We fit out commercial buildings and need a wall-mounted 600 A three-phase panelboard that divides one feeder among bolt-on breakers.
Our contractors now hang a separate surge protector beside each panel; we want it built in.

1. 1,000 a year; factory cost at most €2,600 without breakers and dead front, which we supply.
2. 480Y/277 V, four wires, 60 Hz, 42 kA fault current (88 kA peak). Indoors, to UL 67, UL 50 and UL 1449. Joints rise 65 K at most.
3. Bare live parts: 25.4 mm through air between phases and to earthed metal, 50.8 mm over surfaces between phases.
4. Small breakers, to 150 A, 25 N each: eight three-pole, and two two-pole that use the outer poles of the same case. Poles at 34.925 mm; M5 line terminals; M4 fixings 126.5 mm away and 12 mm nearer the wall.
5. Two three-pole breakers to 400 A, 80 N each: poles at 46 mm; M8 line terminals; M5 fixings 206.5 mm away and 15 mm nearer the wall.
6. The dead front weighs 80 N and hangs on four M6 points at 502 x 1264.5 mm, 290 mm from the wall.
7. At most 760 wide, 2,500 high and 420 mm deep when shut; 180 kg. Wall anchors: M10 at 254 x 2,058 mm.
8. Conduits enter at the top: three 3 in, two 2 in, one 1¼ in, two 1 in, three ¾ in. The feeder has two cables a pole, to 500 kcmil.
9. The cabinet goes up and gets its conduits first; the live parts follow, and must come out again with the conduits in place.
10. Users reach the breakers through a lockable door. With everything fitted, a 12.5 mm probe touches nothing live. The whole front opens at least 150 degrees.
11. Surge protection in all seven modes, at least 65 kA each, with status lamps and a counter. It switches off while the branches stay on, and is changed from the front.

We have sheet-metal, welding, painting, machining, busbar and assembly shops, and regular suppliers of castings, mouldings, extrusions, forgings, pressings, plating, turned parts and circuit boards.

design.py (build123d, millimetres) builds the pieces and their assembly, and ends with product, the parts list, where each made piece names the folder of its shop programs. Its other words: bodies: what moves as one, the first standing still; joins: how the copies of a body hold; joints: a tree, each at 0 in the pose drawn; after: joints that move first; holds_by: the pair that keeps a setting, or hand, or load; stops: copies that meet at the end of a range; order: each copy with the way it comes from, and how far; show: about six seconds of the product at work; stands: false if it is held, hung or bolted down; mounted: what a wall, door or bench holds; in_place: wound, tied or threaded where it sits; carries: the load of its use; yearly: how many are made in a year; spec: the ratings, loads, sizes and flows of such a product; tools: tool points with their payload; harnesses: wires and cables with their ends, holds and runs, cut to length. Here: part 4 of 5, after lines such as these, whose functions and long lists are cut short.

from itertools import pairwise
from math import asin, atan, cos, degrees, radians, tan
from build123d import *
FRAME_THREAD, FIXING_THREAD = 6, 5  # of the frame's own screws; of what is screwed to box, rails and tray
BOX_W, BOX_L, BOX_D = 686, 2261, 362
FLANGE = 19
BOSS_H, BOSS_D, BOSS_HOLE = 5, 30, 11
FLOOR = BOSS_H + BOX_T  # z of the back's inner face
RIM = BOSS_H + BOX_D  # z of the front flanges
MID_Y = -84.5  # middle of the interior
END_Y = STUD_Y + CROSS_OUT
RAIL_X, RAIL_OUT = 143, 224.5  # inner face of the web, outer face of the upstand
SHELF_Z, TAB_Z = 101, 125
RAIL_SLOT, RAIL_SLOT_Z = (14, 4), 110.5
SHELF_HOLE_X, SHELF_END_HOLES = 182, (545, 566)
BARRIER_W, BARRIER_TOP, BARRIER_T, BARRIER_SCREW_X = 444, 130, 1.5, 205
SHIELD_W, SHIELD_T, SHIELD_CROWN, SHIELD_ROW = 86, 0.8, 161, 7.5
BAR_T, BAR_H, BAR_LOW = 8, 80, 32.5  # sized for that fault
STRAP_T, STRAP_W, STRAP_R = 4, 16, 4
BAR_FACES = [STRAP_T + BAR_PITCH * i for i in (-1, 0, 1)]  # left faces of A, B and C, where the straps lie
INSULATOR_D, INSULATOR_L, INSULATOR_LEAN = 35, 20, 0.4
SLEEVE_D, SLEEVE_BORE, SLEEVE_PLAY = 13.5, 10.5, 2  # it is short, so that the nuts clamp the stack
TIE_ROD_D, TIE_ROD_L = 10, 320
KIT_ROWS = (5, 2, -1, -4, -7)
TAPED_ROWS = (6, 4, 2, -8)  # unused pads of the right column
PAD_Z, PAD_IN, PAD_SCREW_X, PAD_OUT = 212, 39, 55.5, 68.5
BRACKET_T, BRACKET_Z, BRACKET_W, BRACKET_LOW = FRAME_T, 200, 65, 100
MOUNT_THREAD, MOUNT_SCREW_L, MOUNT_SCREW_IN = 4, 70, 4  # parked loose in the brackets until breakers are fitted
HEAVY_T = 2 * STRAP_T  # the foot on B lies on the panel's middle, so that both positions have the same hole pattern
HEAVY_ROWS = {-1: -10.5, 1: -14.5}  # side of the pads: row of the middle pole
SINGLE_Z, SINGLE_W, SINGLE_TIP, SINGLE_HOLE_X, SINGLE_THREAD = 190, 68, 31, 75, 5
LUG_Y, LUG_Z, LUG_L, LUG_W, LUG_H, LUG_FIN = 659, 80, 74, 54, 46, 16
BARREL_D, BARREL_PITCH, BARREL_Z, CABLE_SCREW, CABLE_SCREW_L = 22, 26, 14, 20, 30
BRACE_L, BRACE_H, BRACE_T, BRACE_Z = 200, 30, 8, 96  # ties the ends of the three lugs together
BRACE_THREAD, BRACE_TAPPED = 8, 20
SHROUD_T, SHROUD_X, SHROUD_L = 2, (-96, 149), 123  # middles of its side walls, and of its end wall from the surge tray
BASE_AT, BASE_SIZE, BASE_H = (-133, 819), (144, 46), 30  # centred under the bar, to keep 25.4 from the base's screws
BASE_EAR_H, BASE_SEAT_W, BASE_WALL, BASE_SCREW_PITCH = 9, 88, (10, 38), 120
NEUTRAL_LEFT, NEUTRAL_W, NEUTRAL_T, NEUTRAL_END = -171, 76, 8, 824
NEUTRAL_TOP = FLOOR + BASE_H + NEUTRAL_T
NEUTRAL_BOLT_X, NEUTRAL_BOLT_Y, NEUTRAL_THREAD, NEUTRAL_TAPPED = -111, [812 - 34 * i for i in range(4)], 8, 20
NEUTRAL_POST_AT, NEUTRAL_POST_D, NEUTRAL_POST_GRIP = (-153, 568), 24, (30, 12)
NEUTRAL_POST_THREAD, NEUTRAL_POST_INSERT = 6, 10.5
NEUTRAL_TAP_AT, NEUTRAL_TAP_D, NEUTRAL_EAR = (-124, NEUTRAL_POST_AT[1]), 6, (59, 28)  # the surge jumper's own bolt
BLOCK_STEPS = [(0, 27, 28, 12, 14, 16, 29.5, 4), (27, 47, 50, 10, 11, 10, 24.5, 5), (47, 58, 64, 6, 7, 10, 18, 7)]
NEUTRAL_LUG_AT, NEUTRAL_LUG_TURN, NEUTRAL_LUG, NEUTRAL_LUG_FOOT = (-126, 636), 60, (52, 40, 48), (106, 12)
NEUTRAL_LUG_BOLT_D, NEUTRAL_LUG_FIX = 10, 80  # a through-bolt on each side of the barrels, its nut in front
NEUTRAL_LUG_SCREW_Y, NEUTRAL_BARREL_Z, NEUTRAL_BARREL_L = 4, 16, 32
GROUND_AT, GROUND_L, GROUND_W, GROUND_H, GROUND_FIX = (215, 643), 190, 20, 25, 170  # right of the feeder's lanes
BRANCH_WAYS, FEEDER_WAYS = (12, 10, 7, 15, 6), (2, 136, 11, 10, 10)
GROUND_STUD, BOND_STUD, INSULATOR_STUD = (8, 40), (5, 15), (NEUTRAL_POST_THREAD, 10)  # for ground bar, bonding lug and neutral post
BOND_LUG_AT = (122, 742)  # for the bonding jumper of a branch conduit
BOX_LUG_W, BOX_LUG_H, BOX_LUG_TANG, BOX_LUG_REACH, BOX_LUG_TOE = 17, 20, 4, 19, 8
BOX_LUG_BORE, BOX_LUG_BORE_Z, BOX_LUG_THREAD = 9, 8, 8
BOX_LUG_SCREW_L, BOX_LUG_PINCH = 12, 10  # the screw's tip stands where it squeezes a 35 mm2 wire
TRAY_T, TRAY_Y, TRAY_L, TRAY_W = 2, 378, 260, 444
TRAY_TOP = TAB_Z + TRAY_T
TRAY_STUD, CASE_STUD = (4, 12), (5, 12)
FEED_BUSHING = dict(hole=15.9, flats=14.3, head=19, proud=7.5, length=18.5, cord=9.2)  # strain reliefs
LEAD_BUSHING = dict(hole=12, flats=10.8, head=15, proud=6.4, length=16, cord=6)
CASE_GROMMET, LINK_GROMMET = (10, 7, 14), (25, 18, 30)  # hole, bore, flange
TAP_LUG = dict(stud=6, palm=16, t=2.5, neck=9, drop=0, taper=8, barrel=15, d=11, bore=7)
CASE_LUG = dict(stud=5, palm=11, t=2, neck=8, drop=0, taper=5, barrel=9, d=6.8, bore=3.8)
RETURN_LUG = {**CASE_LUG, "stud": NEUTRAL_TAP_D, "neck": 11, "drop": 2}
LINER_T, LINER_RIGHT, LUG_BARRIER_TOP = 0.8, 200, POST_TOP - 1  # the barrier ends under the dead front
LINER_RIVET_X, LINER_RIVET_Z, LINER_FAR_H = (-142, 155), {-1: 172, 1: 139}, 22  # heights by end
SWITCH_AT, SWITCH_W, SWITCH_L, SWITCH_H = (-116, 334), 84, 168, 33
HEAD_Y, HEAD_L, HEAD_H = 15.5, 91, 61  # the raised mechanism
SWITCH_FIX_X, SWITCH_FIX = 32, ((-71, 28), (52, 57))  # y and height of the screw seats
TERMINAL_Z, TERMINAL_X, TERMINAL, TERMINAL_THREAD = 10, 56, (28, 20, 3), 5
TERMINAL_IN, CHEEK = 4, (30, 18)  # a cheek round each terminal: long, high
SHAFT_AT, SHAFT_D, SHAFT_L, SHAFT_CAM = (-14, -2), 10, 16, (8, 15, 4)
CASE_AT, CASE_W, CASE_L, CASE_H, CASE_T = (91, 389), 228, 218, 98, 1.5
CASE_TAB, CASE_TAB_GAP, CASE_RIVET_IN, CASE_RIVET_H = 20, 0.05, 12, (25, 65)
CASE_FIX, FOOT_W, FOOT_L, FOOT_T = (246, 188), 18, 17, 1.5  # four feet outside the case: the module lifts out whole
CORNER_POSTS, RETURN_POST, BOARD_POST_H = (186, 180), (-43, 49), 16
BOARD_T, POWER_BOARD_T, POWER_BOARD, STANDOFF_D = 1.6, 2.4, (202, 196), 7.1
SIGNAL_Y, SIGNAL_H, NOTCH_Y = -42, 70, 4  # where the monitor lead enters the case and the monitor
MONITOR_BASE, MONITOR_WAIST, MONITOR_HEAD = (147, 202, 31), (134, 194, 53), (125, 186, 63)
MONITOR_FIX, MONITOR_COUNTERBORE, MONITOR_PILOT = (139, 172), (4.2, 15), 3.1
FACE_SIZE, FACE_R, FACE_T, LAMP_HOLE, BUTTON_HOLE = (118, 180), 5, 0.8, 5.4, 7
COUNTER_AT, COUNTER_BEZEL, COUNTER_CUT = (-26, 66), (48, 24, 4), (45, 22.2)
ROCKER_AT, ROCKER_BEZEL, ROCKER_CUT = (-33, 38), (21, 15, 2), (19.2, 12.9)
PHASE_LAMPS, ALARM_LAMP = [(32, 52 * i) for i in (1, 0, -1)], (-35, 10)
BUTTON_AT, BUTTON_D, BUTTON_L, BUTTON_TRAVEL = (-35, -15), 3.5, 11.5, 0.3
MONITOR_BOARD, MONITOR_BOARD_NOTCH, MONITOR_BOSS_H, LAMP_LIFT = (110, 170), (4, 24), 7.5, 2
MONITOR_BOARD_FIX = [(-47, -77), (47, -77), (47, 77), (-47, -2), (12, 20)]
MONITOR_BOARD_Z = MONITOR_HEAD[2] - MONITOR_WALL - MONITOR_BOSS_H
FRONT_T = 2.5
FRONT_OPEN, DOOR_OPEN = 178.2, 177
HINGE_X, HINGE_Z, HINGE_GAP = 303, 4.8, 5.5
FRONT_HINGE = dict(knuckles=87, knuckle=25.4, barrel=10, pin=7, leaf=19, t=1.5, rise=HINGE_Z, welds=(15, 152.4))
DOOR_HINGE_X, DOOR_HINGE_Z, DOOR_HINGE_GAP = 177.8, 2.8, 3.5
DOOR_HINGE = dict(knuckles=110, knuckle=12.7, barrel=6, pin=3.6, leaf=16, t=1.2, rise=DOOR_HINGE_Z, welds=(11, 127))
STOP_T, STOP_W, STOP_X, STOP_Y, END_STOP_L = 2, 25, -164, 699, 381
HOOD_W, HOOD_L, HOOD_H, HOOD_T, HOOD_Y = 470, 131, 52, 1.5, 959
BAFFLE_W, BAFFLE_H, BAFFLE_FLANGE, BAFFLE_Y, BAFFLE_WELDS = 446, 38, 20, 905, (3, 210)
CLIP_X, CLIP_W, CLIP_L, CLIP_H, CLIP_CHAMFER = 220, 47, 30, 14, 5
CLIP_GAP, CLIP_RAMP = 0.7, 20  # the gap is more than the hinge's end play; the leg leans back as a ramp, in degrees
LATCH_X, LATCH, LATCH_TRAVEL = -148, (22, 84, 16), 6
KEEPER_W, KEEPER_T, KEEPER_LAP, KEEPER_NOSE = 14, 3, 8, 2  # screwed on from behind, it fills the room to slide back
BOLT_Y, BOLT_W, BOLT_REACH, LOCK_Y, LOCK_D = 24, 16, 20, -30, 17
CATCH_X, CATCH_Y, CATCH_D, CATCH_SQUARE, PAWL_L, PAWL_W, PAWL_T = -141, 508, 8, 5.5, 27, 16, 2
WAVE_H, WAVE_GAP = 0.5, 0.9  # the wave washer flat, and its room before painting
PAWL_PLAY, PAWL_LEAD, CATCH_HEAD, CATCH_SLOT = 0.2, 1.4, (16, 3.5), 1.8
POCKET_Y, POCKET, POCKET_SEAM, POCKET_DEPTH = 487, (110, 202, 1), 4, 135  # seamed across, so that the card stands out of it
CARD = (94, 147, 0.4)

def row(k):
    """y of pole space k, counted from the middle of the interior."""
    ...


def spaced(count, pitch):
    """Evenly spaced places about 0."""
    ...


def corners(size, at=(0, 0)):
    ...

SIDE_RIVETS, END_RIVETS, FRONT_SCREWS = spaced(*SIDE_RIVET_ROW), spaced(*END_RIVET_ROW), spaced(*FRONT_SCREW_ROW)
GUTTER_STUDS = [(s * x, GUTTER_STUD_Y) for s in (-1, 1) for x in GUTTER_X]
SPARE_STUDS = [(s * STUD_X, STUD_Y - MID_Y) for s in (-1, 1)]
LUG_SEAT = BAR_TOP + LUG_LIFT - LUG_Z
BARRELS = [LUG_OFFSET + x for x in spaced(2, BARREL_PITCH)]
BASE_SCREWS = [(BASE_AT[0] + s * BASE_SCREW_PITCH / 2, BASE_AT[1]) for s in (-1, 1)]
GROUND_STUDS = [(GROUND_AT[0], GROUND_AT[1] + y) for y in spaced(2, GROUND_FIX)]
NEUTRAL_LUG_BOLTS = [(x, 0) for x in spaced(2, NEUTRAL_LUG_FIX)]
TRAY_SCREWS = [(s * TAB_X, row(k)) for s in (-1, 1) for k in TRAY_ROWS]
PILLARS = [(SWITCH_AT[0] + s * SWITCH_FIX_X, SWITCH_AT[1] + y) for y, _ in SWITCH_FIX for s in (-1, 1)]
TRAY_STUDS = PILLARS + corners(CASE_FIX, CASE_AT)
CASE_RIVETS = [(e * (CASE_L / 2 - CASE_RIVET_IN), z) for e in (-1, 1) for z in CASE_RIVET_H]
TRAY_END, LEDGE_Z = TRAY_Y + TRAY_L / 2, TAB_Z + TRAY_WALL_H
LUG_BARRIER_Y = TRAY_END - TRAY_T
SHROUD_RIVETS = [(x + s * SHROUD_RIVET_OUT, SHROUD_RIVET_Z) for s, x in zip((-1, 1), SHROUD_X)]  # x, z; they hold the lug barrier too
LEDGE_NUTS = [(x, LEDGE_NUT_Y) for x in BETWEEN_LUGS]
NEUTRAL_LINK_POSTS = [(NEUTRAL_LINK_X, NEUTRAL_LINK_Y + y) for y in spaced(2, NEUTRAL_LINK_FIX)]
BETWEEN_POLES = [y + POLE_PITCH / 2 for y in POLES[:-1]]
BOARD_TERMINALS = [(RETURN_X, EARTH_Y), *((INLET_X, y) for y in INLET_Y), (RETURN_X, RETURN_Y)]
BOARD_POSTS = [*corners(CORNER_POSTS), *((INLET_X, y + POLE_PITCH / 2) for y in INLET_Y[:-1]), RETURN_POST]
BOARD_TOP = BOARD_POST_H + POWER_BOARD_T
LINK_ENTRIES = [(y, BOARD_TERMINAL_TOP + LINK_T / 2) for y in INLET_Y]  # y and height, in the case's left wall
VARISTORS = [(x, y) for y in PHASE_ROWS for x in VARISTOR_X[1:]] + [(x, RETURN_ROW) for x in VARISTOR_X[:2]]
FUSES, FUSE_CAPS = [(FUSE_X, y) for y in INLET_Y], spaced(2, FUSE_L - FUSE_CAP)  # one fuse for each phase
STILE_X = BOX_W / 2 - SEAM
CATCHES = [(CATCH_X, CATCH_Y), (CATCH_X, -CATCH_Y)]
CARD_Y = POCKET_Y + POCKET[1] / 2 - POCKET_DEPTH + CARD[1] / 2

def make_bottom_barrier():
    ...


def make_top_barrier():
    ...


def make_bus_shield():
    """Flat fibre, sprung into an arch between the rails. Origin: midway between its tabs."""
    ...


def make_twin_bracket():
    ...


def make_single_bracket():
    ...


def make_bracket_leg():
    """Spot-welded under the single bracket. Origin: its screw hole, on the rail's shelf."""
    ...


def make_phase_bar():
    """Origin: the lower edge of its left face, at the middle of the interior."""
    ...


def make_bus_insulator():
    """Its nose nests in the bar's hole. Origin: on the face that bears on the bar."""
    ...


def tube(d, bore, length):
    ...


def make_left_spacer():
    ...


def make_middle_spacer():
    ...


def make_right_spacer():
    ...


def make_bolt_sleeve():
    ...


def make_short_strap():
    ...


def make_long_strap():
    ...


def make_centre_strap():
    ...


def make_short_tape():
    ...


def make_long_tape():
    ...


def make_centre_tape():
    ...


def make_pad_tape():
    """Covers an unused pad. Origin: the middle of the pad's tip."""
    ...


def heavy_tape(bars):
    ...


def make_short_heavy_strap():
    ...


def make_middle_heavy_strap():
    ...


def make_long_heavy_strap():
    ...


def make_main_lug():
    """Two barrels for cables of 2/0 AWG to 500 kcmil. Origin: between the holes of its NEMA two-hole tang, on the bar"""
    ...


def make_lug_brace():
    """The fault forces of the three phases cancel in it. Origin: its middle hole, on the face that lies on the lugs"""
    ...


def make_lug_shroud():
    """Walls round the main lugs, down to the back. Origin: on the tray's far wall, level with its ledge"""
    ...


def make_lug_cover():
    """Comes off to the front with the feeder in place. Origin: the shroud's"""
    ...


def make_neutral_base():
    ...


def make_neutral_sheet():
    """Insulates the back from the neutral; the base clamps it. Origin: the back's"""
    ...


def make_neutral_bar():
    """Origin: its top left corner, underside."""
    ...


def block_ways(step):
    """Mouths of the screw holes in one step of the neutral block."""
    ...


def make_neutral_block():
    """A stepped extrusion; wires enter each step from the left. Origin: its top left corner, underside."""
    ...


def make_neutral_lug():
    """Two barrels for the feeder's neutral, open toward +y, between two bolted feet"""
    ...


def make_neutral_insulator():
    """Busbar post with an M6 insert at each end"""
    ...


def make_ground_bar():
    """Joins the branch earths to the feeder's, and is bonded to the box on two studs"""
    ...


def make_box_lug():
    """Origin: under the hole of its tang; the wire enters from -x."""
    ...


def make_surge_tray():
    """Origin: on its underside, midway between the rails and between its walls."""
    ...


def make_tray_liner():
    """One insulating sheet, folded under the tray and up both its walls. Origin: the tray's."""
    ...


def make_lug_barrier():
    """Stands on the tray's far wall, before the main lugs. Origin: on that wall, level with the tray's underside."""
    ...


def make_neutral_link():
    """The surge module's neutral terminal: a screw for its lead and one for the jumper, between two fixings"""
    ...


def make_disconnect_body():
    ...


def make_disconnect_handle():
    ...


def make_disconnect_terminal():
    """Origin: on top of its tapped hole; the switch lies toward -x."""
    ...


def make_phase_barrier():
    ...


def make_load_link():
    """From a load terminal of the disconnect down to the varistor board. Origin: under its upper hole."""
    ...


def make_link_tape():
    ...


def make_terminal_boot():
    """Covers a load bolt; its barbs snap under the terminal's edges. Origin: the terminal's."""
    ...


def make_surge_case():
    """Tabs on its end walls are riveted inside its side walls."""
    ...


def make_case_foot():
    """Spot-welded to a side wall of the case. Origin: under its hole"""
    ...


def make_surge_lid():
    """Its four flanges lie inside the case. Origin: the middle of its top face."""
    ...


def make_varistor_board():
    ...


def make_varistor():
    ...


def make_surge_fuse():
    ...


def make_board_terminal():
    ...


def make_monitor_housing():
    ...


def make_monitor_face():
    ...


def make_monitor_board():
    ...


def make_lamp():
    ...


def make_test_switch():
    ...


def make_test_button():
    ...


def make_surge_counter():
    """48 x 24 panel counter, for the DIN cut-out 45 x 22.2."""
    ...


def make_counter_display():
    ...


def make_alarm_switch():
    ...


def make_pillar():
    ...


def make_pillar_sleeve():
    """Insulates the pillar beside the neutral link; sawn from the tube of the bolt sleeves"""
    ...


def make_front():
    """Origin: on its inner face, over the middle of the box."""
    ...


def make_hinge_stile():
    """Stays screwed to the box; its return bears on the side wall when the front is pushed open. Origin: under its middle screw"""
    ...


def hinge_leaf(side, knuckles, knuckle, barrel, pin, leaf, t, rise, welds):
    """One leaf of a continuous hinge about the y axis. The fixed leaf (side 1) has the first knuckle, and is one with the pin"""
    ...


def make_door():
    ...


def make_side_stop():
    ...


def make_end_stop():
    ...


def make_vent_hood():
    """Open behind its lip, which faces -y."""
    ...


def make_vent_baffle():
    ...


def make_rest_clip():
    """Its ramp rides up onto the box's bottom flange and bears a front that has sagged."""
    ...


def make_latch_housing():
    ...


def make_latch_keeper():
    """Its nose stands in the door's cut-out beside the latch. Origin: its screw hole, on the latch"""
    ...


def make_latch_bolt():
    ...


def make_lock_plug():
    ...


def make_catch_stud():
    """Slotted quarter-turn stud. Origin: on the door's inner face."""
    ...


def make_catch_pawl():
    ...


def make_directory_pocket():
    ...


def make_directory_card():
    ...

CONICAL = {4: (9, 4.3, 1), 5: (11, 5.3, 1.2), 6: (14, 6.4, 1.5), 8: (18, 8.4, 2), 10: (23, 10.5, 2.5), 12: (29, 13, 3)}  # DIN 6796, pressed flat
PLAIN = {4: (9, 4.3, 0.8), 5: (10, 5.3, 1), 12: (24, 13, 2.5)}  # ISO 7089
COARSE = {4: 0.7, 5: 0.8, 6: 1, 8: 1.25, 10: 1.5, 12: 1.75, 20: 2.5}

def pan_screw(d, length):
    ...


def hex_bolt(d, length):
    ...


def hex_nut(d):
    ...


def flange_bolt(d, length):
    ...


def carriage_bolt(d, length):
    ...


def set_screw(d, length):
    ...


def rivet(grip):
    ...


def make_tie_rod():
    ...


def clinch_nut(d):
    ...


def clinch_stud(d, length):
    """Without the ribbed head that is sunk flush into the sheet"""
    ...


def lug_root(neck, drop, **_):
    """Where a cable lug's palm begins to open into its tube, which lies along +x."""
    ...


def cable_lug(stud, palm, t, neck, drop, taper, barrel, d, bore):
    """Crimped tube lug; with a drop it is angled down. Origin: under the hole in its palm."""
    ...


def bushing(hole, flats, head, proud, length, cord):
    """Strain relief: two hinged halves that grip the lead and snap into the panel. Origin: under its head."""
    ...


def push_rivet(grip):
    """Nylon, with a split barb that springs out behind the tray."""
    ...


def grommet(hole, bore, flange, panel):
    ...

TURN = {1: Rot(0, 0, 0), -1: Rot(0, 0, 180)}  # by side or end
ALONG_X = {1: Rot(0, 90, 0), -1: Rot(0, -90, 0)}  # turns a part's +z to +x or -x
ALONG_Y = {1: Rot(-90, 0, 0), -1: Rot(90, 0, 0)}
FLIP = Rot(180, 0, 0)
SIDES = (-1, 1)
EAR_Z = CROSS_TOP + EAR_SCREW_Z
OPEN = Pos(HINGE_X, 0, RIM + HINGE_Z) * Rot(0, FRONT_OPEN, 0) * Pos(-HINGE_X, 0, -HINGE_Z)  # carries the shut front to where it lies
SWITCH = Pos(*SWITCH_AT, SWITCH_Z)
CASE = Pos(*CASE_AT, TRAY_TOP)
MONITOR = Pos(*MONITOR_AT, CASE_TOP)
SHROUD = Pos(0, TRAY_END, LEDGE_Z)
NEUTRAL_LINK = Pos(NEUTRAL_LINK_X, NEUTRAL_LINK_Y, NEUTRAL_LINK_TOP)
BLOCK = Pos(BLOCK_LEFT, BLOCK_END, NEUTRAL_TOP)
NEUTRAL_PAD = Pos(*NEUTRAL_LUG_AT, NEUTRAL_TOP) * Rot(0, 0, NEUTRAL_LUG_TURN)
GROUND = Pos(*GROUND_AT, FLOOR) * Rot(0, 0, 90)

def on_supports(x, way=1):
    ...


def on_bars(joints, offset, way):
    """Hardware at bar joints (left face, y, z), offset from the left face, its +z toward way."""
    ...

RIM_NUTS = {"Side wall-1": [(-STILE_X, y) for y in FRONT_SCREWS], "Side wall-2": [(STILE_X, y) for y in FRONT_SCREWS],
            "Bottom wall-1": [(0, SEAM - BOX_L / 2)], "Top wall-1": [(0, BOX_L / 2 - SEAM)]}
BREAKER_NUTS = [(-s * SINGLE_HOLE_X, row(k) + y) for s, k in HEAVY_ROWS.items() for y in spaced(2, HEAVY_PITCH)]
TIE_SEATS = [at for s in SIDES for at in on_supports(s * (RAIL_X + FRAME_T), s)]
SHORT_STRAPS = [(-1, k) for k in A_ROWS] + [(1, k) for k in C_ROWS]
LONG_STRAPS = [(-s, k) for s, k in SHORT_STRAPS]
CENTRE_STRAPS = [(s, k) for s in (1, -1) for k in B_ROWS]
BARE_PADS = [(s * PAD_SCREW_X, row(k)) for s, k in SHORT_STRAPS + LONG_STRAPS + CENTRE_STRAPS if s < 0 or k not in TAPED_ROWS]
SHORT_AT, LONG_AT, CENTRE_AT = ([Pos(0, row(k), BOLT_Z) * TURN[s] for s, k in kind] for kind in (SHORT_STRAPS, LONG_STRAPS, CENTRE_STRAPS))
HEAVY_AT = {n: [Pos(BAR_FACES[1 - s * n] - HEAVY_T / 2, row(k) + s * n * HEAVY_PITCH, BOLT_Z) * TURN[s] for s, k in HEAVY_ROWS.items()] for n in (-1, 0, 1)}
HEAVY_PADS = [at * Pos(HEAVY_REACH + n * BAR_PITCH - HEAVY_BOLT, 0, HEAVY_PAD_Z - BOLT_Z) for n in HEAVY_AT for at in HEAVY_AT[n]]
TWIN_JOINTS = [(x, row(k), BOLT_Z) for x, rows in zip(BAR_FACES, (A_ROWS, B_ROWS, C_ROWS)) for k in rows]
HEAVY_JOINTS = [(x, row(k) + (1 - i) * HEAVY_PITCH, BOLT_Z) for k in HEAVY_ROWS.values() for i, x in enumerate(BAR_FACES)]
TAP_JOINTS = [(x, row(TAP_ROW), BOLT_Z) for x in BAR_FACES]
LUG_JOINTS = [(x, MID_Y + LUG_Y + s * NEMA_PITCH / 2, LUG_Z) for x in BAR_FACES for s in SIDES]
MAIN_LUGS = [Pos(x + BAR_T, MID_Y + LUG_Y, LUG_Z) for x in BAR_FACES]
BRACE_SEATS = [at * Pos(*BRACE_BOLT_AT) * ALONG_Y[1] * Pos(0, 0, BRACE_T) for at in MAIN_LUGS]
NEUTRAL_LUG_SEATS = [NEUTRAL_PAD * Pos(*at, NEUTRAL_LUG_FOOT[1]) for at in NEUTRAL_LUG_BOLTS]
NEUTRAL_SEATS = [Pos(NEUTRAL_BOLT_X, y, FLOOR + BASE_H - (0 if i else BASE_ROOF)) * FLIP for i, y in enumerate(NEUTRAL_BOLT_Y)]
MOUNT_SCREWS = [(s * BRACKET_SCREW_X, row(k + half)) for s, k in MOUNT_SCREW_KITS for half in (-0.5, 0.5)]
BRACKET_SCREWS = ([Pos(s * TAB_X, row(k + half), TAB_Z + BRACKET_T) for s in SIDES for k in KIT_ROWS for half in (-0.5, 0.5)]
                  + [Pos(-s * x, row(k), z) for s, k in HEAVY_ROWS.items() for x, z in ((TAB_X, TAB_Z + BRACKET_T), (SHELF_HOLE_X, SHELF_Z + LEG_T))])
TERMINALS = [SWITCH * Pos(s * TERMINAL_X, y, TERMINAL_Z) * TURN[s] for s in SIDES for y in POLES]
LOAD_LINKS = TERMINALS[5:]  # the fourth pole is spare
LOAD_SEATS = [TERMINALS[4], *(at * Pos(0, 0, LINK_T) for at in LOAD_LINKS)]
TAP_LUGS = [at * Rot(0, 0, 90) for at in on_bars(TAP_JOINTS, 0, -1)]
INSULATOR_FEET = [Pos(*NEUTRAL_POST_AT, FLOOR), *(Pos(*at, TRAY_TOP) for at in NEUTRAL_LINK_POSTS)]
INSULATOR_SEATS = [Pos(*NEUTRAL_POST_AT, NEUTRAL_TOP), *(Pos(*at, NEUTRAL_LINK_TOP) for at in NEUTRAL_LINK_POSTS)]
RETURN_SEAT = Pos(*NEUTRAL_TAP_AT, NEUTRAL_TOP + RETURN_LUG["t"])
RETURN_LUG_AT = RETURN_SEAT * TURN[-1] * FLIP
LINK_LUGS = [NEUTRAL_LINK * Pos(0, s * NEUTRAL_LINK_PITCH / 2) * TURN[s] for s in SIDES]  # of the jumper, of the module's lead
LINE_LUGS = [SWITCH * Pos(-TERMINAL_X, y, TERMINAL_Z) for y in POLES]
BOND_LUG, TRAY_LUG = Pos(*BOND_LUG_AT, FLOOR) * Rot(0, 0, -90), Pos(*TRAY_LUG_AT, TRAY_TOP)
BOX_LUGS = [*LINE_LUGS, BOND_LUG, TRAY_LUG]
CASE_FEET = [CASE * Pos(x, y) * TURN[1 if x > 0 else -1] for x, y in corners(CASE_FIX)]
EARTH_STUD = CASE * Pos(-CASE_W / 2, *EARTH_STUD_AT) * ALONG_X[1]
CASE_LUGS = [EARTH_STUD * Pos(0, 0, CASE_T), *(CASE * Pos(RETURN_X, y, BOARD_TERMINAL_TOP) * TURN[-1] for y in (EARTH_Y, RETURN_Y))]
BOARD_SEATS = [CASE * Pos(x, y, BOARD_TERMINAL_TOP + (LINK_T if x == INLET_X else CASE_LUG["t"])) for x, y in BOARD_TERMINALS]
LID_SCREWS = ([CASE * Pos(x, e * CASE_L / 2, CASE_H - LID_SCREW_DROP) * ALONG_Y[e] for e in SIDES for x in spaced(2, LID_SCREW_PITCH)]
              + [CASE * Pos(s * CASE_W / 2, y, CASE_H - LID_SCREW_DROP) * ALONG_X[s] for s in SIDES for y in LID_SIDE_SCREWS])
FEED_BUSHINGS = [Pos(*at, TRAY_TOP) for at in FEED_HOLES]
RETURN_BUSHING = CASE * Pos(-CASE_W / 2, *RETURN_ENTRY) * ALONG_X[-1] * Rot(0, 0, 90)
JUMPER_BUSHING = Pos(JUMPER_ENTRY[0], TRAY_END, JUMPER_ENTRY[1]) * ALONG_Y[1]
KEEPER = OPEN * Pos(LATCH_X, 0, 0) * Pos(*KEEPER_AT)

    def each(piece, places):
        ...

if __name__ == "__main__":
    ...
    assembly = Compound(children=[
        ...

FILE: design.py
        Pos(0, MID_Y - END_Y, EAR_Z) * TURN[-1] * make_bottom_barrier(),  # Bottom barrier-1
        Pos(0, MID_Y + END_Y, EAR_Z) * make_top_barrier(),  # Top barrier-1
        *each(pan_screw(FRAME_THREAD, 10), [Pos(s * BARRIER_SCREW_X, MID_Y + e * (END_Y + BARRIER_T), EAR_Z) * ALONG_Y[e] for e in SIDES for s in SIDES]),  # Barrier screw
        Pos(0, row(SHIELD_ROW), RAIL_SLOT_Z) * make_bus_shield(),  # Bus shield-1
        *each(make_twin_bracket(), [Pos(s * RAIL_OUT, row(k), TAB_Z) * TURN[s] for s in SIDES for k in KIT_ROWS]),  # Twin bracket
        *each(make_single_bracket(), [Pos(-s * RAIL_OUT, row(k), TAB_Z) * TURN[-s] for s, k in HEAVY_ROWS.items()]),  # Single bracket
        *each(clinch_nut(SINGLE_THREAD), [Pos(*at, SINGLE_Z - BRACKET_T) * FLIP for at in BREAKER_NUTS]),  # Bracket nut
        *each(make_bracket_leg(), [Pos(-s * SHELF_HOLE_X, row(k), SHELF_Z) * TURN[-s] for s, k in HEAVY_ROWS.items()]),  # Bracket leg
        *each(flange_bolt(FIXING_THREAD, 10), BRACKET_SCREWS),  # Bracket screw
        *each(tube(*PLAIN[MOUNT_THREAD]), [Pos(*at, BRACKET_Z) for at in MOUNT_SCREWS]),  # Mounting washer
        *each(pan_screw(MOUNT_THREAD, MOUNT_SCREW_L), [Pos(*at, BRACKET_Z + MOUNT_SCREW_L - MOUNT_SCREW_IN) for at in MOUNT_SCREWS]),  # Mounting screw

        *each(make_phase_bar(), [Pos(x, MID_Y, BAR_LOW) for x in BAR_FACES]),  # Phase bar
        *each(make_bus_insulator(), [at for x in BAR_FACES for at in on_supports(x, -1) + on_supports(x + BAR_T)]),  # Bus insulator
        *each(make_left_spacer(), on_supports(-RAIL_X)),  # Left spacer
        *each(make_middle_spacer(), [at for x in BAR_FACES[:2] for at in on_supports(x + BAR_T + INSULATOR_L)]),  # Middle spacer
        *each(make_right_spacer(), on_supports(RAIL_X, -1)),  # Right spacer
        *each(make_bolt_sleeve(), on_supports(SLEEVE_PLAY / 2 - RAIL_X)),  # Bolt sleeve
        *each(make_tie_rod(), on_supports(TIE_ROD_L / 2)),  # Tie rod
        *each(tube(*CONICAL[TIE_ROD_D]), TIE_SEATS),  # Tie washer
        *each(hex_nut(TIE_ROD_D), [at * Pos(0, 0, CONICAL[TIE_ROD_D][2]) for at in TIE_SEATS]),  # Tie nut
        *each(make_short_strap(), SHORT_AT),  # Short strap
        *each(make_long_strap(), LONG_AT),  # Long strap
        *each(make_centre_strap(), CENTRE_AT),  # Centre strap
        *each(make_short_tape(), SHORT_AT),  # Short tape
        *each(make_long_tape(), LONG_AT),  # Long tape
        *each(make_centre_tape(), CENTRE_AT),  # Centre tape
        *each(make_pad_tape(), [Pos(PAD_OUT, row(k), PAD_Z - STRAP_T / 2) for k in TAPED_ROWS]),  # Pad tape
        *each(carriage_bolt(6, 30), on_bars(TWIN_JOINTS, BAR_T, 1)),  # Strap bolt

        *each(tube(*CONICAL[6]), on_bars(TWIN_JOINTS, -2 * STRAP_T, -1)),  # Strap washer
        *each(hex_nut(6), on_bars(TWIN_JOINTS, -2 * STRAP_T - CONICAL[6][2], -1)),  # Strap nut
        *each(tube(*CONICAL[5]), [Pos(*at, PAD_Z) for at in BARE_PADS]),  # Pad washer
        *each(pan_screw(5, 10), [Pos(*at, PAD_Z + CONICAL[5][2]) for at in BARE_PADS]),  # Pad screw
        *each(make_short_heavy_strap(), HEAVY_AT[-1]),  # Short heavy strap
        *each(make_middle_heavy_strap(), HEAVY_AT[0]),  # Middle heavy strap
        *each(make_long_heavy_strap(), HEAVY_AT[1]),  # Long heavy strap
        *each(heavy_tape(-1), HEAVY_AT[-1]),  # Short heavy tape
        *each(heavy_tape(0), HEAVY_AT[0]),  # Middle heavy tape
        *each(heavy_tape(1), HEAVY_AT[1]),  # Long heavy tape
        *each(carriage_bolt(8, 30), on_bars(HEAVY_JOINTS, BAR_T, 1)),  # Heavy bolt
        *each(tube(*CONICAL[8]), on_bars(HEAVY_JOINTS, -HEAVY_T, -1)),  # Heavy washer
        *each(hex_nut(8), on_bars(HEAVY_JOINTS, -HEAVY_T - CONICAL[8][2], -1)),  # Heavy nut
        *each(tube(*CONICAL[8]), HEAVY_PADS),  # Terminal washer
        *each(hex_bolt(8, 20), [at * Pos(0, 0, CONICAL[8][2]) for at in HEAVY_PADS]),  # Terminal bolt
        *each(make_main_lug(), MAIN_LUGS),  # Main lug
        *each(set_screw(CABLE_SCREW, CABLE_SCREW_L), [at * Pos(x, 0, LUG_SEAT + LUG_H + 2) for at in MAIN_LUGS for x in BARRELS]),  # Cable screw
        *each(tube(*PLAIN[12]), on_bars(LUG_JOINTS, 0, -1)),  # Bar washer
        *each(hex_bolt(12, 45), on_bars(LUG_JOINTS, -PLAIN[12][2], -1)),  # Lug bolt
        *each(tube(*CONICAL[12]), on_bars(LUG_JOINTS, BAR_T + LUG_FIN, 1)),  # Lug washer
        *each(hex_nut(12), on_bars(LUG_JOINTS, BAR_T + LUG_FIN + CONICAL[12][2], 1)),  # Lug nut
        BRACE_SEATS[1] * Pos(0, 0, -BRACE_T) * make_lug_brace(),  # Lug brace-1
        *each(tube(*CONICAL[BRACE_THREAD]), BRACE_SEATS),  # Brace washer
        *each(hex_bolt(BRACE_THREAD, 25), [at * Pos(0, 0, CONICAL[BRACE_THREAD][2]) for at in BRACE_SEATS]),  # Brace bolt
        *each(carriage_bolt(6, 20), on_bars(TAP_JOINTS, BAR_T, 1)),  # Tap bolt
        *each(cable_lug(**TAP_LUG), TAP_LUGS),  # Tap lug
        *each(tube(*CONICAL[6]), on_bars(TAP_JOINTS, -TAP_LUG["t"], -1)),  # Tap washer
        *each(hex_nut(6), on_bars(TAP_JOINTS, -TAP_LUG["t"] - CONICAL[6][2], -1)),  # Tap nut

        Pos(0, 0, FLOOR) * make_neutral_sheet(),  # Neutral sheet-1
        Pos(*BASE_AT, FLOOR) * make_neutral_base(),  # Neutral base-1
        *each(clinch_nut(FIXING_THREAD), [Pos(*at, BOSS_H) * FLIP for at in BASE_SCREWS]),  # Base nut
        *each(tube(*CONICAL[5]), [Pos(*at, FLOOR + BASE_EAR_H) for at in BASE_SCREWS]),  # Base washer
        *each(pan_screw(FIXING_THREAD, 16), [Pos(*at, FLOOR + BASE_EAR_H + CONICAL[5][2]) for at in BASE_SCREWS]),  # Base screw
        Pos(NEUTRAL_LEFT, NEUTRAL_END, FLOOR + BASE_H) * make_neutral_bar(),  # Neutral bar-1
        BLOCK * make_neutral_block(),  # Neutral block-1
        *each(set_screw(12, 16), [BLOCK * Pos(x, y, z - 2) for x, y, z in block_ways(BLOCK_STEPS[0])]),  # Large wire screw
        *each(set_screw(10, 16), [BLOCK * Pos(x, y, z - 2) for x, y, z in block_ways(BLOCK_STEPS[1])]),  # Medium wire screw
        *each(set_screw(6, 12), [BLOCK * Pos(x, y, z + 0.5) for x, y, z in block_ways(BLOCK_STEPS[2])]),  # Small wire screw
        NEUTRAL_PAD * make_neutral_lug(),  # Neutral lug-1
        *each(set_screw(CABLE_SCREW, CABLE_SCREW_L), [NEUTRAL_PAD * Pos(x, NEUTRAL_LUG_SCREW_Y, NEUTRAL_LUG[2] + 2) for x in spaced(2, BARREL_PITCH)]),  # Cable screw
        *each(carriage_bolt(NEUTRAL_LUG_BOLT_D, 35), [NEUTRAL_PAD * Pos(*at, -NEUTRAL_T) * FLIP for at in NEUTRAL_LUG_BOLTS]),  # Neutral lug bolt
        *each(tube(*CONICAL[NEUTRAL_LUG_BOLT_D]), NEUTRAL_LUG_SEATS),  # Neutral lug washer
        *each(hex_nut(NEUTRAL_LUG_BOLT_D), [at * Pos(0, 0, CONICAL[NEUTRAL_LUG_BOLT_D][2]) for at in NEUTRAL_LUG_SEATS]),  # Neutral lug nut
        NEUTRAL_SEATS[0] * Pos(0, 0, CONICAL[NEUTRAL_THREAD][2]) * hex_bolt(NEUTRAL_THREAD, 30),  # Base bolt-1
        *each(tube(*CONICAL[NEUTRAL_THREAD]), NEUTRAL_SEATS),  # Neutral washer
        *each(hex_bolt(NEUTRAL_THREAD, 25), [at * Pos(0, 0, CONICAL[NEUTRAL_THREAD][2]) for at in NEUTRAL_SEATS[1:]]),  # Neutral bolt
        *each(make_neutral_insulator(), INSULATOR_FEET),  # Neutral insulator
        *each(clinch_stud(*INSULATOR_STUD), [Pos(*NEUTRAL_POST_AT, BOSS_H), *(Pos(*at, TAB_Z) for at in NEUTRAL_LINK_POSTS)]),  # Insulator stud
        *each(tube(*CONICAL[NEUTRAL_POST_THREAD]), INSULATOR_SEATS),  # Insulator washer
        INSULATOR_SEATS[0] * Pos(0, 0, CONICAL[NEUTRAL_POST_THREAD][2]) * hex_bolt(NEUTRAL_POST_THREAD, 18),  # Insulator bolt-1
        Pos(*NEUTRAL_TAP_AT, NEUTRAL_TOP - NEUTRAL_T) * FLIP * carriage_bolt(NEUTRAL_TAP_D, 20),  # Return bolt-1
        RETURN_LUG_AT * cable_lug(**RETURN_LUG),  # Return lug-1
        RETURN_SEAT * tube(*CONICAL[NEUTRAL_TAP_D]),  # Return washer-1
        RETURN_SEAT * Pos(0, 0, CONICAL[NEUTRAL_TAP_D][2]) * hex_nut(NEUTRAL_TAP_D),  # Return nut-1
        GROUND * make_ground_bar(),  # Ground bar-1
        *each(set_screw(BRANCH_WAYS[-1], 12), [GROUND * Pos(x, 0, GROUND_H) for x in spaced(*BRANCH_WAYS[:2])]),  # Ground wire screw
        *each(set_screw(FEEDER_WAYS[-1], 16), [GROUND * Pos(x, 0, GROUND_H + 2) for x in spaced(*FEEDER_WAYS[:2])]),  # Ground cable screw
        *each(clinch_stud(*GROUND_STUD), [Pos(*at, BOSS_H) for at in GROUND_STUDS]),  # Ground stud
        *each(tube(*CONICAL[8]), [Pos(*at, FLOOR + GROUND_H) for at in GROUND_STUDS]),  # Ground washer
        *each(hex_nut(8), [Pos(*at, FLOOR + GROUND_H + CONICAL[8][2]) for at in GROUND_STUDS]),  # Ground nut
        Pos(*BOND_LUG_AT, BOSS_H) * clinch_stud(*BOND_STUD),  # Bond stud-1
        BOND_LUG * Pos(0, 0, BOX_LUG_TANG) * tube(*CONICAL[5]),  # Bond washer-1
        BOND_LUG * Pos(0, 0, BOX_LUG_TANG + CONICAL[5][2]) * hex_nut(5),  # Bond nut-1
        *each(make_box_lug(), BOX_LUGS[:-1]),  # Box lug
        TRAY_LUG * make_box_lug(),  # Tray lug-1
        TRAY_LUG * Pos(0, 0, -TRAY_T) * FLIP * clinch_nut(FIXING_THREAD),  # Tray nut-1
        *each(set_screw(BOX_LUG_THREAD, BOX_LUG_SCREW_L), [at * Pos(-BOX_LUG_REACH, 0, BOX_LUG_PINCH + BOX_LUG_SCREW_L) for at in BOX_LUGS]),  # Box lug screw
        *each(flange_bolt(FIXING_THREAD, 10), [at * Pos(0, 0, BOX_LUG_TANG) for at in (*LINE_LUGS, TRAY_LUG)]),  # Box lug bolt

        Pos(0, TRAY_Y, TAB_Z) * make_surge_tray(),  # Surge tray-1
        Pos(0, TRAY_Y, TAB_Z) * make_tray_liner(),  # Tray liner-1
        *each(push_rivet(TRAY_T + LINER_T), [Pos(x, TRAY_Y + e * (TRAY_L / 2 + LINER_T), LINER_RIVET_Z[e]) * ALONG_Y[e] for e in SIDES for x in LINER_RIVET_X]),  # Push rivet
        Pos(0, LUG_BARRIER_Y, TAB_Z) * make_lug_barrier(),  # Lug barrier-1
        SHROUD * make_lug_shroud(),  # Lug shroud-1
        *each(push_rivet(SHROUD_T + TRAY_T + LINER_T), [Pos(x, TRAY_END + SHROUD_T, z) * ALONG_Y[1] for x, z in SHROUD_RIVETS]),  # Shroud rivet
        SHROUD * make_lug_cover(),  # Lug cover-1
        *each(clinch_nut(FIXING_THREAD), [SHROUD * Pos(*at, -TRAY_T) * FLIP for at in LEDGE_NUTS]),  # Cover nut
        *each(tube(*PLAIN[FIXING_THREAD]), [SHROUD * Pos(*at, SHROUD_T) for at in LEDGE_NUTS]),  # Cover washer
        *each(pan_screw(FIXING_THREAD, 10), [SHROUD * Pos(*at, SHROUD_T + PLAIN[FIXING_THREAD][2]) for at in LEDGE_NUTS]),  # Cover screw
        NEUTRAL_LINK * make_neutral_link(),  # Neutral link-1
        *each(hex_bolt(NEUTRAL_POST_THREAD, 16), [at * Pos(0, 0, CONICAL[NEUTRAL_POST_THREAD][2]) for at in INSULATOR_SEATS[1:]]),  # Link bolt
        *each(cable_lug(**CASE_LUG), LINK_LUGS),  # Link lug
        *each(tube(*CONICAL[TERMINAL_THREAD]), [at * Pos(0, 0, CASE_LUG["t"]) for at in LINK_LUGS]),  # Link washer
        *each(pan_screw(TERMINAL_THREAD, 10), [at * Pos(0, 0, CASE_LUG["t"] + CONICAL[TERMINAL_THREAD][2]) for at in LINK_LUGS]),  # Link screw
        *each(flange_bolt(FIXING_THREAD, 10), [Pos(*at, TRAY_TOP) for at in TRAY_SCREWS]),  # Tray screw
        *each(clinch_stud(*TRAY_STUD), [Pos(*at, TAB_Z) for at in TRAY_STUDS]),  # Clinch stud
        *each(bushing(**FEED_BUSHING), FEED_BUSHINGS),  # Feed bushing
        *each(bushing(**LEAD_BUSHING), [RETURN_BUSHING, JUMPER_BUSHING]),  # Lead bushing
        *each(make_pillar(), [Pos(*at, TRAY_TOP) for at in PILLARS]),  # Pillar
        Pos(*PILLARS[-1], TRAY_TOP) * make_pillar_sleeve(),  # Pillar sleeve-1
        SWITCH * make_disconnect_body(),  # Disconnect body-1
        SWITCH * Pos(*SHAFT_AT, HEAD_H) * make_disconnect_handle(),  # Disconnect handle-1
        *each(make_disconnect_terminal(), TERMINALS),  # Disconnect terminal
        *each(make_phase_barrier(), [SWITCH * Pos(s * (SWITCH_W / 2 - TERMINAL_IN), y, 0) * TURN[s] for s in SIDES for y in BETWEEN_POLES]),  # Phase barrier
        *each(pan_screw(4, 35), [SWITCH * Pos(s * SWITCH_FIX_X, *SWITCH_FIX[0]) for s in SIDES]),  # Short pillar screw
        *each(pan_screw(4, 65), [SWITCH * Pos(s * SWITCH_FIX_X, *SWITCH_FIX[1]) for s in SIDES]),  # Long pillar screw
        *each(make_load_link(), LOAD_LINKS),  # Load link
        *each(make_link_tape(), LOAD_LINKS),  # Link tape
        *each(make_terminal_boot(), LOAD_LINKS),  # Terminal boot
        *each(tube(*CONICAL[5]), LOAD_SEATS),  # Load washer
        *each(hex_bolt(5, 10), [at * Pos(0, 0, CONICAL[5][2]) for at in LOAD_SEATS]),  # Load bolt
        CASE * make_surge_case(),  # Surge case-1
        *each(rivet(2 * CASE_T + CASE_TAB_GAP), [CASE * Pos(s * CASE_W / 2, *at) * ALONG_X[s] for s in SIDES for at in CASE_RIVETS]),  # Case rivet
        *each(make_case_foot(), CASE_FEET),  # Case foot
        *each(tube(*CONICAL[4]), [at * Pos(0, 0, FOOT_T) for at in CASE_FEET]),  # Case washer
        *each(hex_nut(4), [at * Pos(0, 0, FOOT_T + CONICAL[4][2]) for at in CASE_FEET]),  # Case nut
        EARTH_STUD * clinch_stud(*CASE_STUD),  # Earth stud-1
        *each(cable_lug(**CASE_LUG), CASE_LUGS),  # Case lug
        CASE_LUGS[0] * Pos(0, 0, CASE_LUG["t"]) * tube(*CONICAL[5]),  # Earth washer-1
        CASE_LUGS[0] * Pos(0, 0, CASE_LUG["t"] + CONICAL[5][2]) * hex_nut(5),  # Earth nut-1
        *each(grommet(*LINK_GROMMET, CASE_T), [CASE * Pos(-CASE_W / 2, *at) * ALONG_X[-1] for at in LINK_ENTRIES]),  # Link grommet
        *each(tube(STANDOFF_D, 4, BOARD_POST_H), [CASE * Pos(*at, 0) for at in BOARD_POSTS]),  # Board standoff
        CASE * Pos(CASE_W / 2, SIGNAL_Y, SIGNAL_H) * ALONG_X[1] * grommet(*CASE_GROMMET, CASE_T),  # Case grommet-1
        CASE * Pos(0, 0, BOARD_POST_H) * make_varistor_board(),  # Varistor board-1
        *each(pan_screw(4, 8), [CASE * Pos(*at, BOARD_TOP) for at in BOARD_POSTS]),  # Board screw
        *each(make_varistor(), [CASE * Pos(*at, BOARD_TOP) for at in VARISTORS]),  # Varistor
        *each(make_surge_fuse(), [CASE * Pos(*at, BOARD_TOP) for at in FUSES]),  # Surge fuse
        *each(make_board_terminal(), [CASE * Pos(*at, BOARD_TOP) for at in BOARD_TERMINALS]),  # Board terminal
        *each(tube(*CONICAL[TERMINAL_THREAD]), BOARD_SEATS),  # Inlet washer
        *each(pan_screw(TERMINAL_THREAD, 10), [at * Pos(0, 0, CONICAL[TERMINAL_THREAD][2]) for at in BOARD_SEATS]),  # Inlet screw
        CASE * Pos(0, 0, CASE_H) * make_surge_lid(),  # Surge lid-1
        *each(pan_screw(3.5, 9.5), LID_SCREWS),  # Lid screw
        MONITOR * make_monitor_housing(),  # Monitor housing-1
        *each(pan_screw(3.5, 25), [MONITOR * Pos(*at, -CASE_T) * FLIP for at in corners(MONITOR_FIX)]),  # Housing screw
        MONITOR * Pos(0, 0, MONITOR_HEAD[2]) * make_monitor_face(),  # Monitor face-1
        MONITOR * Pos(*COUNTER_AT, MONITOR_HEAD[2] + FACE_T) * make_surge_counter(),  # Surge counter-1
        MONITOR * Pos(*COUNTER_AT, MONITOR_HEAD[2] + FACE_T) * make_counter_display(),  # Counter display-1
        MONITOR * Pos(*ROCKER_AT, MONITOR_HEAD[2] + FACE_T) * make_alarm_switch(),  # Alarm switch-1
        MONITOR * Pos(0, 0, MONITOR_BOARD_Z - BOARD_T) * make_monitor_board(),  # Monitor board-1
        *each(pan_screw(2.9, 9.5), [MONITOR * Pos(*at, MONITOR_BOARD_Z - BOARD_T) * FLIP for at in MONITOR_BOARD_FIX]),  # Monitor screw
        *each(make_lamp(), [MONITOR * Pos(*at, MONITOR_BOARD_Z + LAMP_LIFT) for at in PHASE_LAMPS]),  # Lamp
        MONITOR * Pos(*ALARM_LAMP, MONITOR_BOARD_Z + LAMP_LIFT) * make_lamp(),  # Alarm lamp-1
        MONITOR * Pos(*BUTTON_AT, MONITOR_BOARD_Z) * make_test_switch(),  # Test switch-1
        MONITOR * Pos(*BUTTON_AT, MONITOR_BOARD_Z) * make_test_button(),  # Test button-1

        Pos(STILE_X, 0, RIM) * make_hinge_stile(),  # Hinge stile-1
        *each(flange_bolt(FIXING_THREAD, 10), [Pos(STILE_X, y, RIM + FRONT_T) for y in FRONT_SCREWS]),  # Stile screw
        Pos(HINGE_X, 0, RIM + HINGE_Z) * hinge_leaf(1, **FRONT_HINGE),  # Stile leaf-1
        OPEN * Pos(HINGE_X, 0, HINGE_Z) * hinge_leaf(-1, **FRONT_HINGE),  # Front leaf-1
        OPEN * make_front(),  # Front-1
        OPEN * Pos(STOP_X - STOP_W / 2, 0, 0) * make_side_stop(),  # Side stop-1
        *each(make_end_stop(), [OPEN * Pos(STOP_X - STOP_W + END_STOP_L / 2, e * (STOP_Y + STOP_W / 2), 0) * TURN[e] for e in SIDES]),  # End stop
        *each(make_vent_hood(), [OPEN * Pos(0, e * HOOD_Y, 0) * TURN[e] for e in SIDES]),  # Vent hood
        *each(make_vent_baffle(), [OPEN * Pos(0, e * BAFFLE_Y, 0) * TURN[e] for e in SIDES]),  # Vent baffle
        *each(make_rest_clip(), [OPEN * Pos(s * CLIP_X, FLANGE + CLIP_GAP - BOX_L / 2, 0) * TURN[-1] for s in SIDES]),  # Rest clip
        OPEN * Pos(DOOR_HINGE_X, 0, DOOR_HINGE_Z) * hinge_leaf(1, **DOOR_HINGE),  # Jamb leaf-1
        OPEN * Pos(DOOR_HINGE_X, 0, DOOR_HINGE_Z) * hinge_leaf(-1, **DOOR_HINGE),  # Door leaf-1
        OPEN * make_door(),  # Door-1
        OPEN * Pos(LATCH_X, 0, 0) * make_latch_housing(),  # Latch housing-1
        OPEN * Pos(LATCH_X, BOLT_Y, 0) * make_latch_bolt(),  # Latch bolt-1
        OPEN * Pos(LATCH_X, LOCK_Y, 0) * make_lock_plug(),  # Lock plug-1
        KEEPER * make_latch_keeper(),  # Latch keeper-1
        KEEPER * Pos(0, 0, -KEEPER_T) * FLIP * pan_screw(2.9, 9.5),  # Keeper screw-1
        *each(make_catch_stud(), [OPEN * Pos(*at, 0) for at in CATCHES]),  # Catch stud
        *each(tube(16, 8.4, WAVE_H), [OPEN * Pos(*at, FRONT_T) for at in CATCHES]),  # Wave washer
        *each(make_catch_pawl(), [OPEN * Pos(*at, 0) for at in CATCHES]),  # Catch pawl
        *each(tube(*CONICAL[4]), [OPEN * Pos(*at, -PAWL_PLAY - PAWL_T) * FLIP for at in CATCHES]),  # Pawl washer
        *each(pan_screw(4, 6), [OPEN * Pos(*at, -PAWL_PLAY - PAWL_T - CONICAL[4][2]) * FLIP for at in CATCHES]),  # Pawl screw
        OPEN * Pos(0, POCKET_Y, 0) * make_directory_pocket(),  # Directory pocket-1
        OPEN * Pos(0, CARD_Y, (CARD[2] - POCKET[2]) / 2) * make_directory_card(),  # Directory card-1
    ])


# ================================================================ product
def made(name, material, finish, **more):
    return {name: {"folder": name.lower().replace(" ", "_"), "material": material, "finish": finish, **more}}


def bought(what, material, finish, grams, **more):
    return {"bought": what, "material": material, "finish": finish, "grams": grams, **more}


def thread(male, d, start, end):
    return {"male": male, "d": d, "pitch": COARSE[d], "from": list(start), "to": list(end)}


def flange_entry(d, length, grams):
    return bought(f"hex flange bolt M{d} x {length}, class 8.8, zinc plated, DIN 6921", "steel, class 8.8", ZINC, grams,
                  threads=[thread(True, d, (0, 0, -2 * COARSE[d]), (0, 0, -length))])


def carriage_entry(d, length, threaded, grams):
    return bought(f"carriage bolt M{d} x {length}, DIN 603, class 8.8, zinc plated", "steel, class 8.8", ZINC, grams,
                  threads=[thread(True, d, (0, 0, -length), (0, 0, threaded - length))])


def long_screw_entry(length, finish, grams):
    return bought(f"switchgear mounting screw M4 x {length}, pan head, zinc plated", "mild steel", finish, grams,
                  threads=[thread(True, 4, (0, 0, 20 - length), (0, 0, -length))])

def conical_entry(d, grams):
    return bought(f"conical spring washer DIN 6796 M{d}", "spring steel", YELLOW, grams)


def stud_entry(size, finish):
    return {"bought": "STUD M{}x{}".format(*size), "finish": finish}


def clinch_entry(d):
    return {"bought": f"CLINCH M{d}", "finish": ZINC}


def lug_entry(mm2, size, grams):
    return bought(f"{'angled' if size['drop'] else 'straight'} tube lug for crimping, {mm2} mm2, M{size['stud']}", "copper, tinned", "tin", grams)


def box_lug_entry(metal, surface, grams):
    return bought(f"one-hole mechanical lug, {metal}, {surface}, to 50 mm2", metal, metal, grams,
                  threads=[thread(False, BOX_LUG_THREAD, (-BOX_LUG_REACH, 0, BOX_LUG_H), (-BOX_LUG_REACH, 0, BOX_LUG_BORE_Z))])


def tape_entry(grams):
    return bought("self-adhesive PVC insulating tape, 600 V, half-lapped", "PVC", BLACK, grams)


def named(piece, last, first=1):
    return [f"{piece}-{i}" for i in range(first, last + 1)]


def put(copies, way=None, travel=40):
    copies = [copies] if isinstance(copies, str) else copies
    return {"put": copies, "from": way, "travel": travel} if way else {"put": copies}


def group(name, *steps):
    return {"group": name, "steps": list(steps)}


def taped(kind, piece, number):
    """The steps that tape one strap or link on the bench."""
    return group(f"{kind} {number}".lower(), put(f"{piece}-{number}"), {"put": [f"{kind} tape-{number}"], "in_place": "wound"})


def nutted(wall):
    """The steps that clinch the nuts into one wall's front flange."""
    return group(wall.lower(), put(wall), put([nut for nut, on in RIM_WALLS.items() if on == wall], BELOW))


def straps(kind, last, first=1):
    return [f"@{kind} {i}".lower() for i in range(first, last + 1)]


def right_strap(k):
    """The strap whose pad lies in row k of the right column."""
    kinds = {"Short": SHORT_STRAPS, "Long": LONG_STRAPS, "Centre": CENTRE_STRAPS}
    return next(f"{name} strap-{kind.index((1, k)) + 1}" for name, kind in kinds.items() if (1, k) in kind)


def point(place, *at):
    return [round(v, 3) for v in (place * Pos(*at)).position]


def front_way(*way):
    return [round(v, 5) for v in (Rot(0, FRONT_OPEN, 0) * Pos(*way)).position]


GALVANISED, PAINTED_SHEET = "galvanised steel DX51D", "steel DC01"
ZINC, YELLOW = "zinc steel", "brass"
GREY, BLACK, FIBRE, IVORY = "#a4a8a3 paint", "#151515 plastic", "#8d826c plastic", "#c9bca6 plastic"
ABOVE, BELOW, LEFT, RIGHT, NEAR, FAR = [0, 0, 1], [0, 0, -1], [-1, 0, 0], [1, 0, 0], [0, -1, 0], [0, 1, 0]
OUTSIDE, INSIDE = front_way(0, 0, 1), front_way(0, 0, -1)
STRAP_COUNTS = {"Short": len(SHORT_AT), "Long": len(LONG_AT), "Centre": len(CENTRE_AT), "Short heavy": 2, "Middle heavy": 2, "Long heavy": 2}
DISCONNECT = "rotary disconnect switch, 4-pole, 600 V 100 A, with direct handle and phase barriers"
BIG_HINGE = "continuous hinge 38 x 1.5, 2210 long, knuckles 25.4, weld-on"
SMALL_HINGE = "continuous hinge 32 x 1.2, 1397 long, knuckles 12.7, weld-on"
SLAM_LATCH = "flush slam latch with return spring, key lock and screwed keeper"
PUSH_BUTTON = "sealed momentary push button for boards, 6 square, 13 high, with return spring"
COUNTER = "LCD pulse counter 48 x 24, self-powered"
TURN_CATCH = "slotted quarter-turn catch with pawl"
BACK_STUDS = [*named("Gutter stud", len(GUTTER_STUDS)), *named("Spare stud", len(SPARE_STUDS)), *named("Ground stud", 2),
              "Bond stud-1", "Insulator stud-1"]
TRAY_CLINCHED = [*named("Clinch stud", len(TRAY_STUDS)), *named("Insulator stud", 3, 2), "Tray nut-1", *named("Cover nut", 2)]
RIM_WALLS = {f"Rim nut-{i}": wall for i, wall in enumerate((wall for wall, places in RIM_NUTS.items() for _ in places), 1)}
VARISTOR_PARTS = [*named("Varistor", len(VARISTORS)), *named("Surge fuse", len(FUSES)), *named("Board terminal", len(BOARD_TERMINALS))]
MONITOR_PARTS = [*named("Lamp", len(PHASE_LAMPS)), "Alarm lamp-1", "Test switch-1"]
UNLATCHED = {"latch": LATCH_TRAVEL, "upper catch": 90, "lower catch": 90}


# ================================================================ wiring
def end(on, by, at, out, **more):
    return {"on": on, "by": by, "at": list(at), "out": out, **more}


def lug_end(number):
    return end(f"Box lug-{number}", "screw", point(BOX_LUGS[number - 1], -BOX_LUG_REACH - BOX_LUG_W / 2, 0, BOX_LUG_BORE_Z - 1), LEFT)


def crimp_end(copy, on, place, size, **more):
    """The end of a lead in a tube lug that is bolted to on."""
    mouth = place * lug_root(**size) * Pos(size["taper"] + size["barrel"], 0, size["d"] / 2)
    return end(on, f"ring M{size['stud']}", point(mouth, 0, 0, 0), [round(v) for v in Plane(mouth).x_dir], drawn=copy, **more)


def case_end(number, on):
    return crimp_end(f"Case lug-{number}", on, CASE_LUGS[number - 1], CASE_LUG)


def gripped(copy, place):
    """The hold that a strain relief gives."""
    return {"by": copy, "at": point(place, 0, 0, -1.5), "along": [round(v) for v in Plane(place).z_dir]}


def lead(name, after, start, ways, finish, net, wire, holds=()):
    """One wire, bent by hand along ways; a hold lies between each way and the next."""
    names = [f"bushing {i + 1}" for i in range(len(holds))]
    via = ["a"]
    for free, way, stop in zip(FREE_LENGTHS[name], ways, [*names, "b"]):
        via += [free, *map(list, way), stop]
    return {"name": name, "after": after, "ends": {"a": start, "b": finish}, "holds": dict(zip(names, holds)),
            "runs": [{"via": via, "dressed": True}], "wires": [[net, "a.1", "b.1", wire, IDLE_AMPS]]}
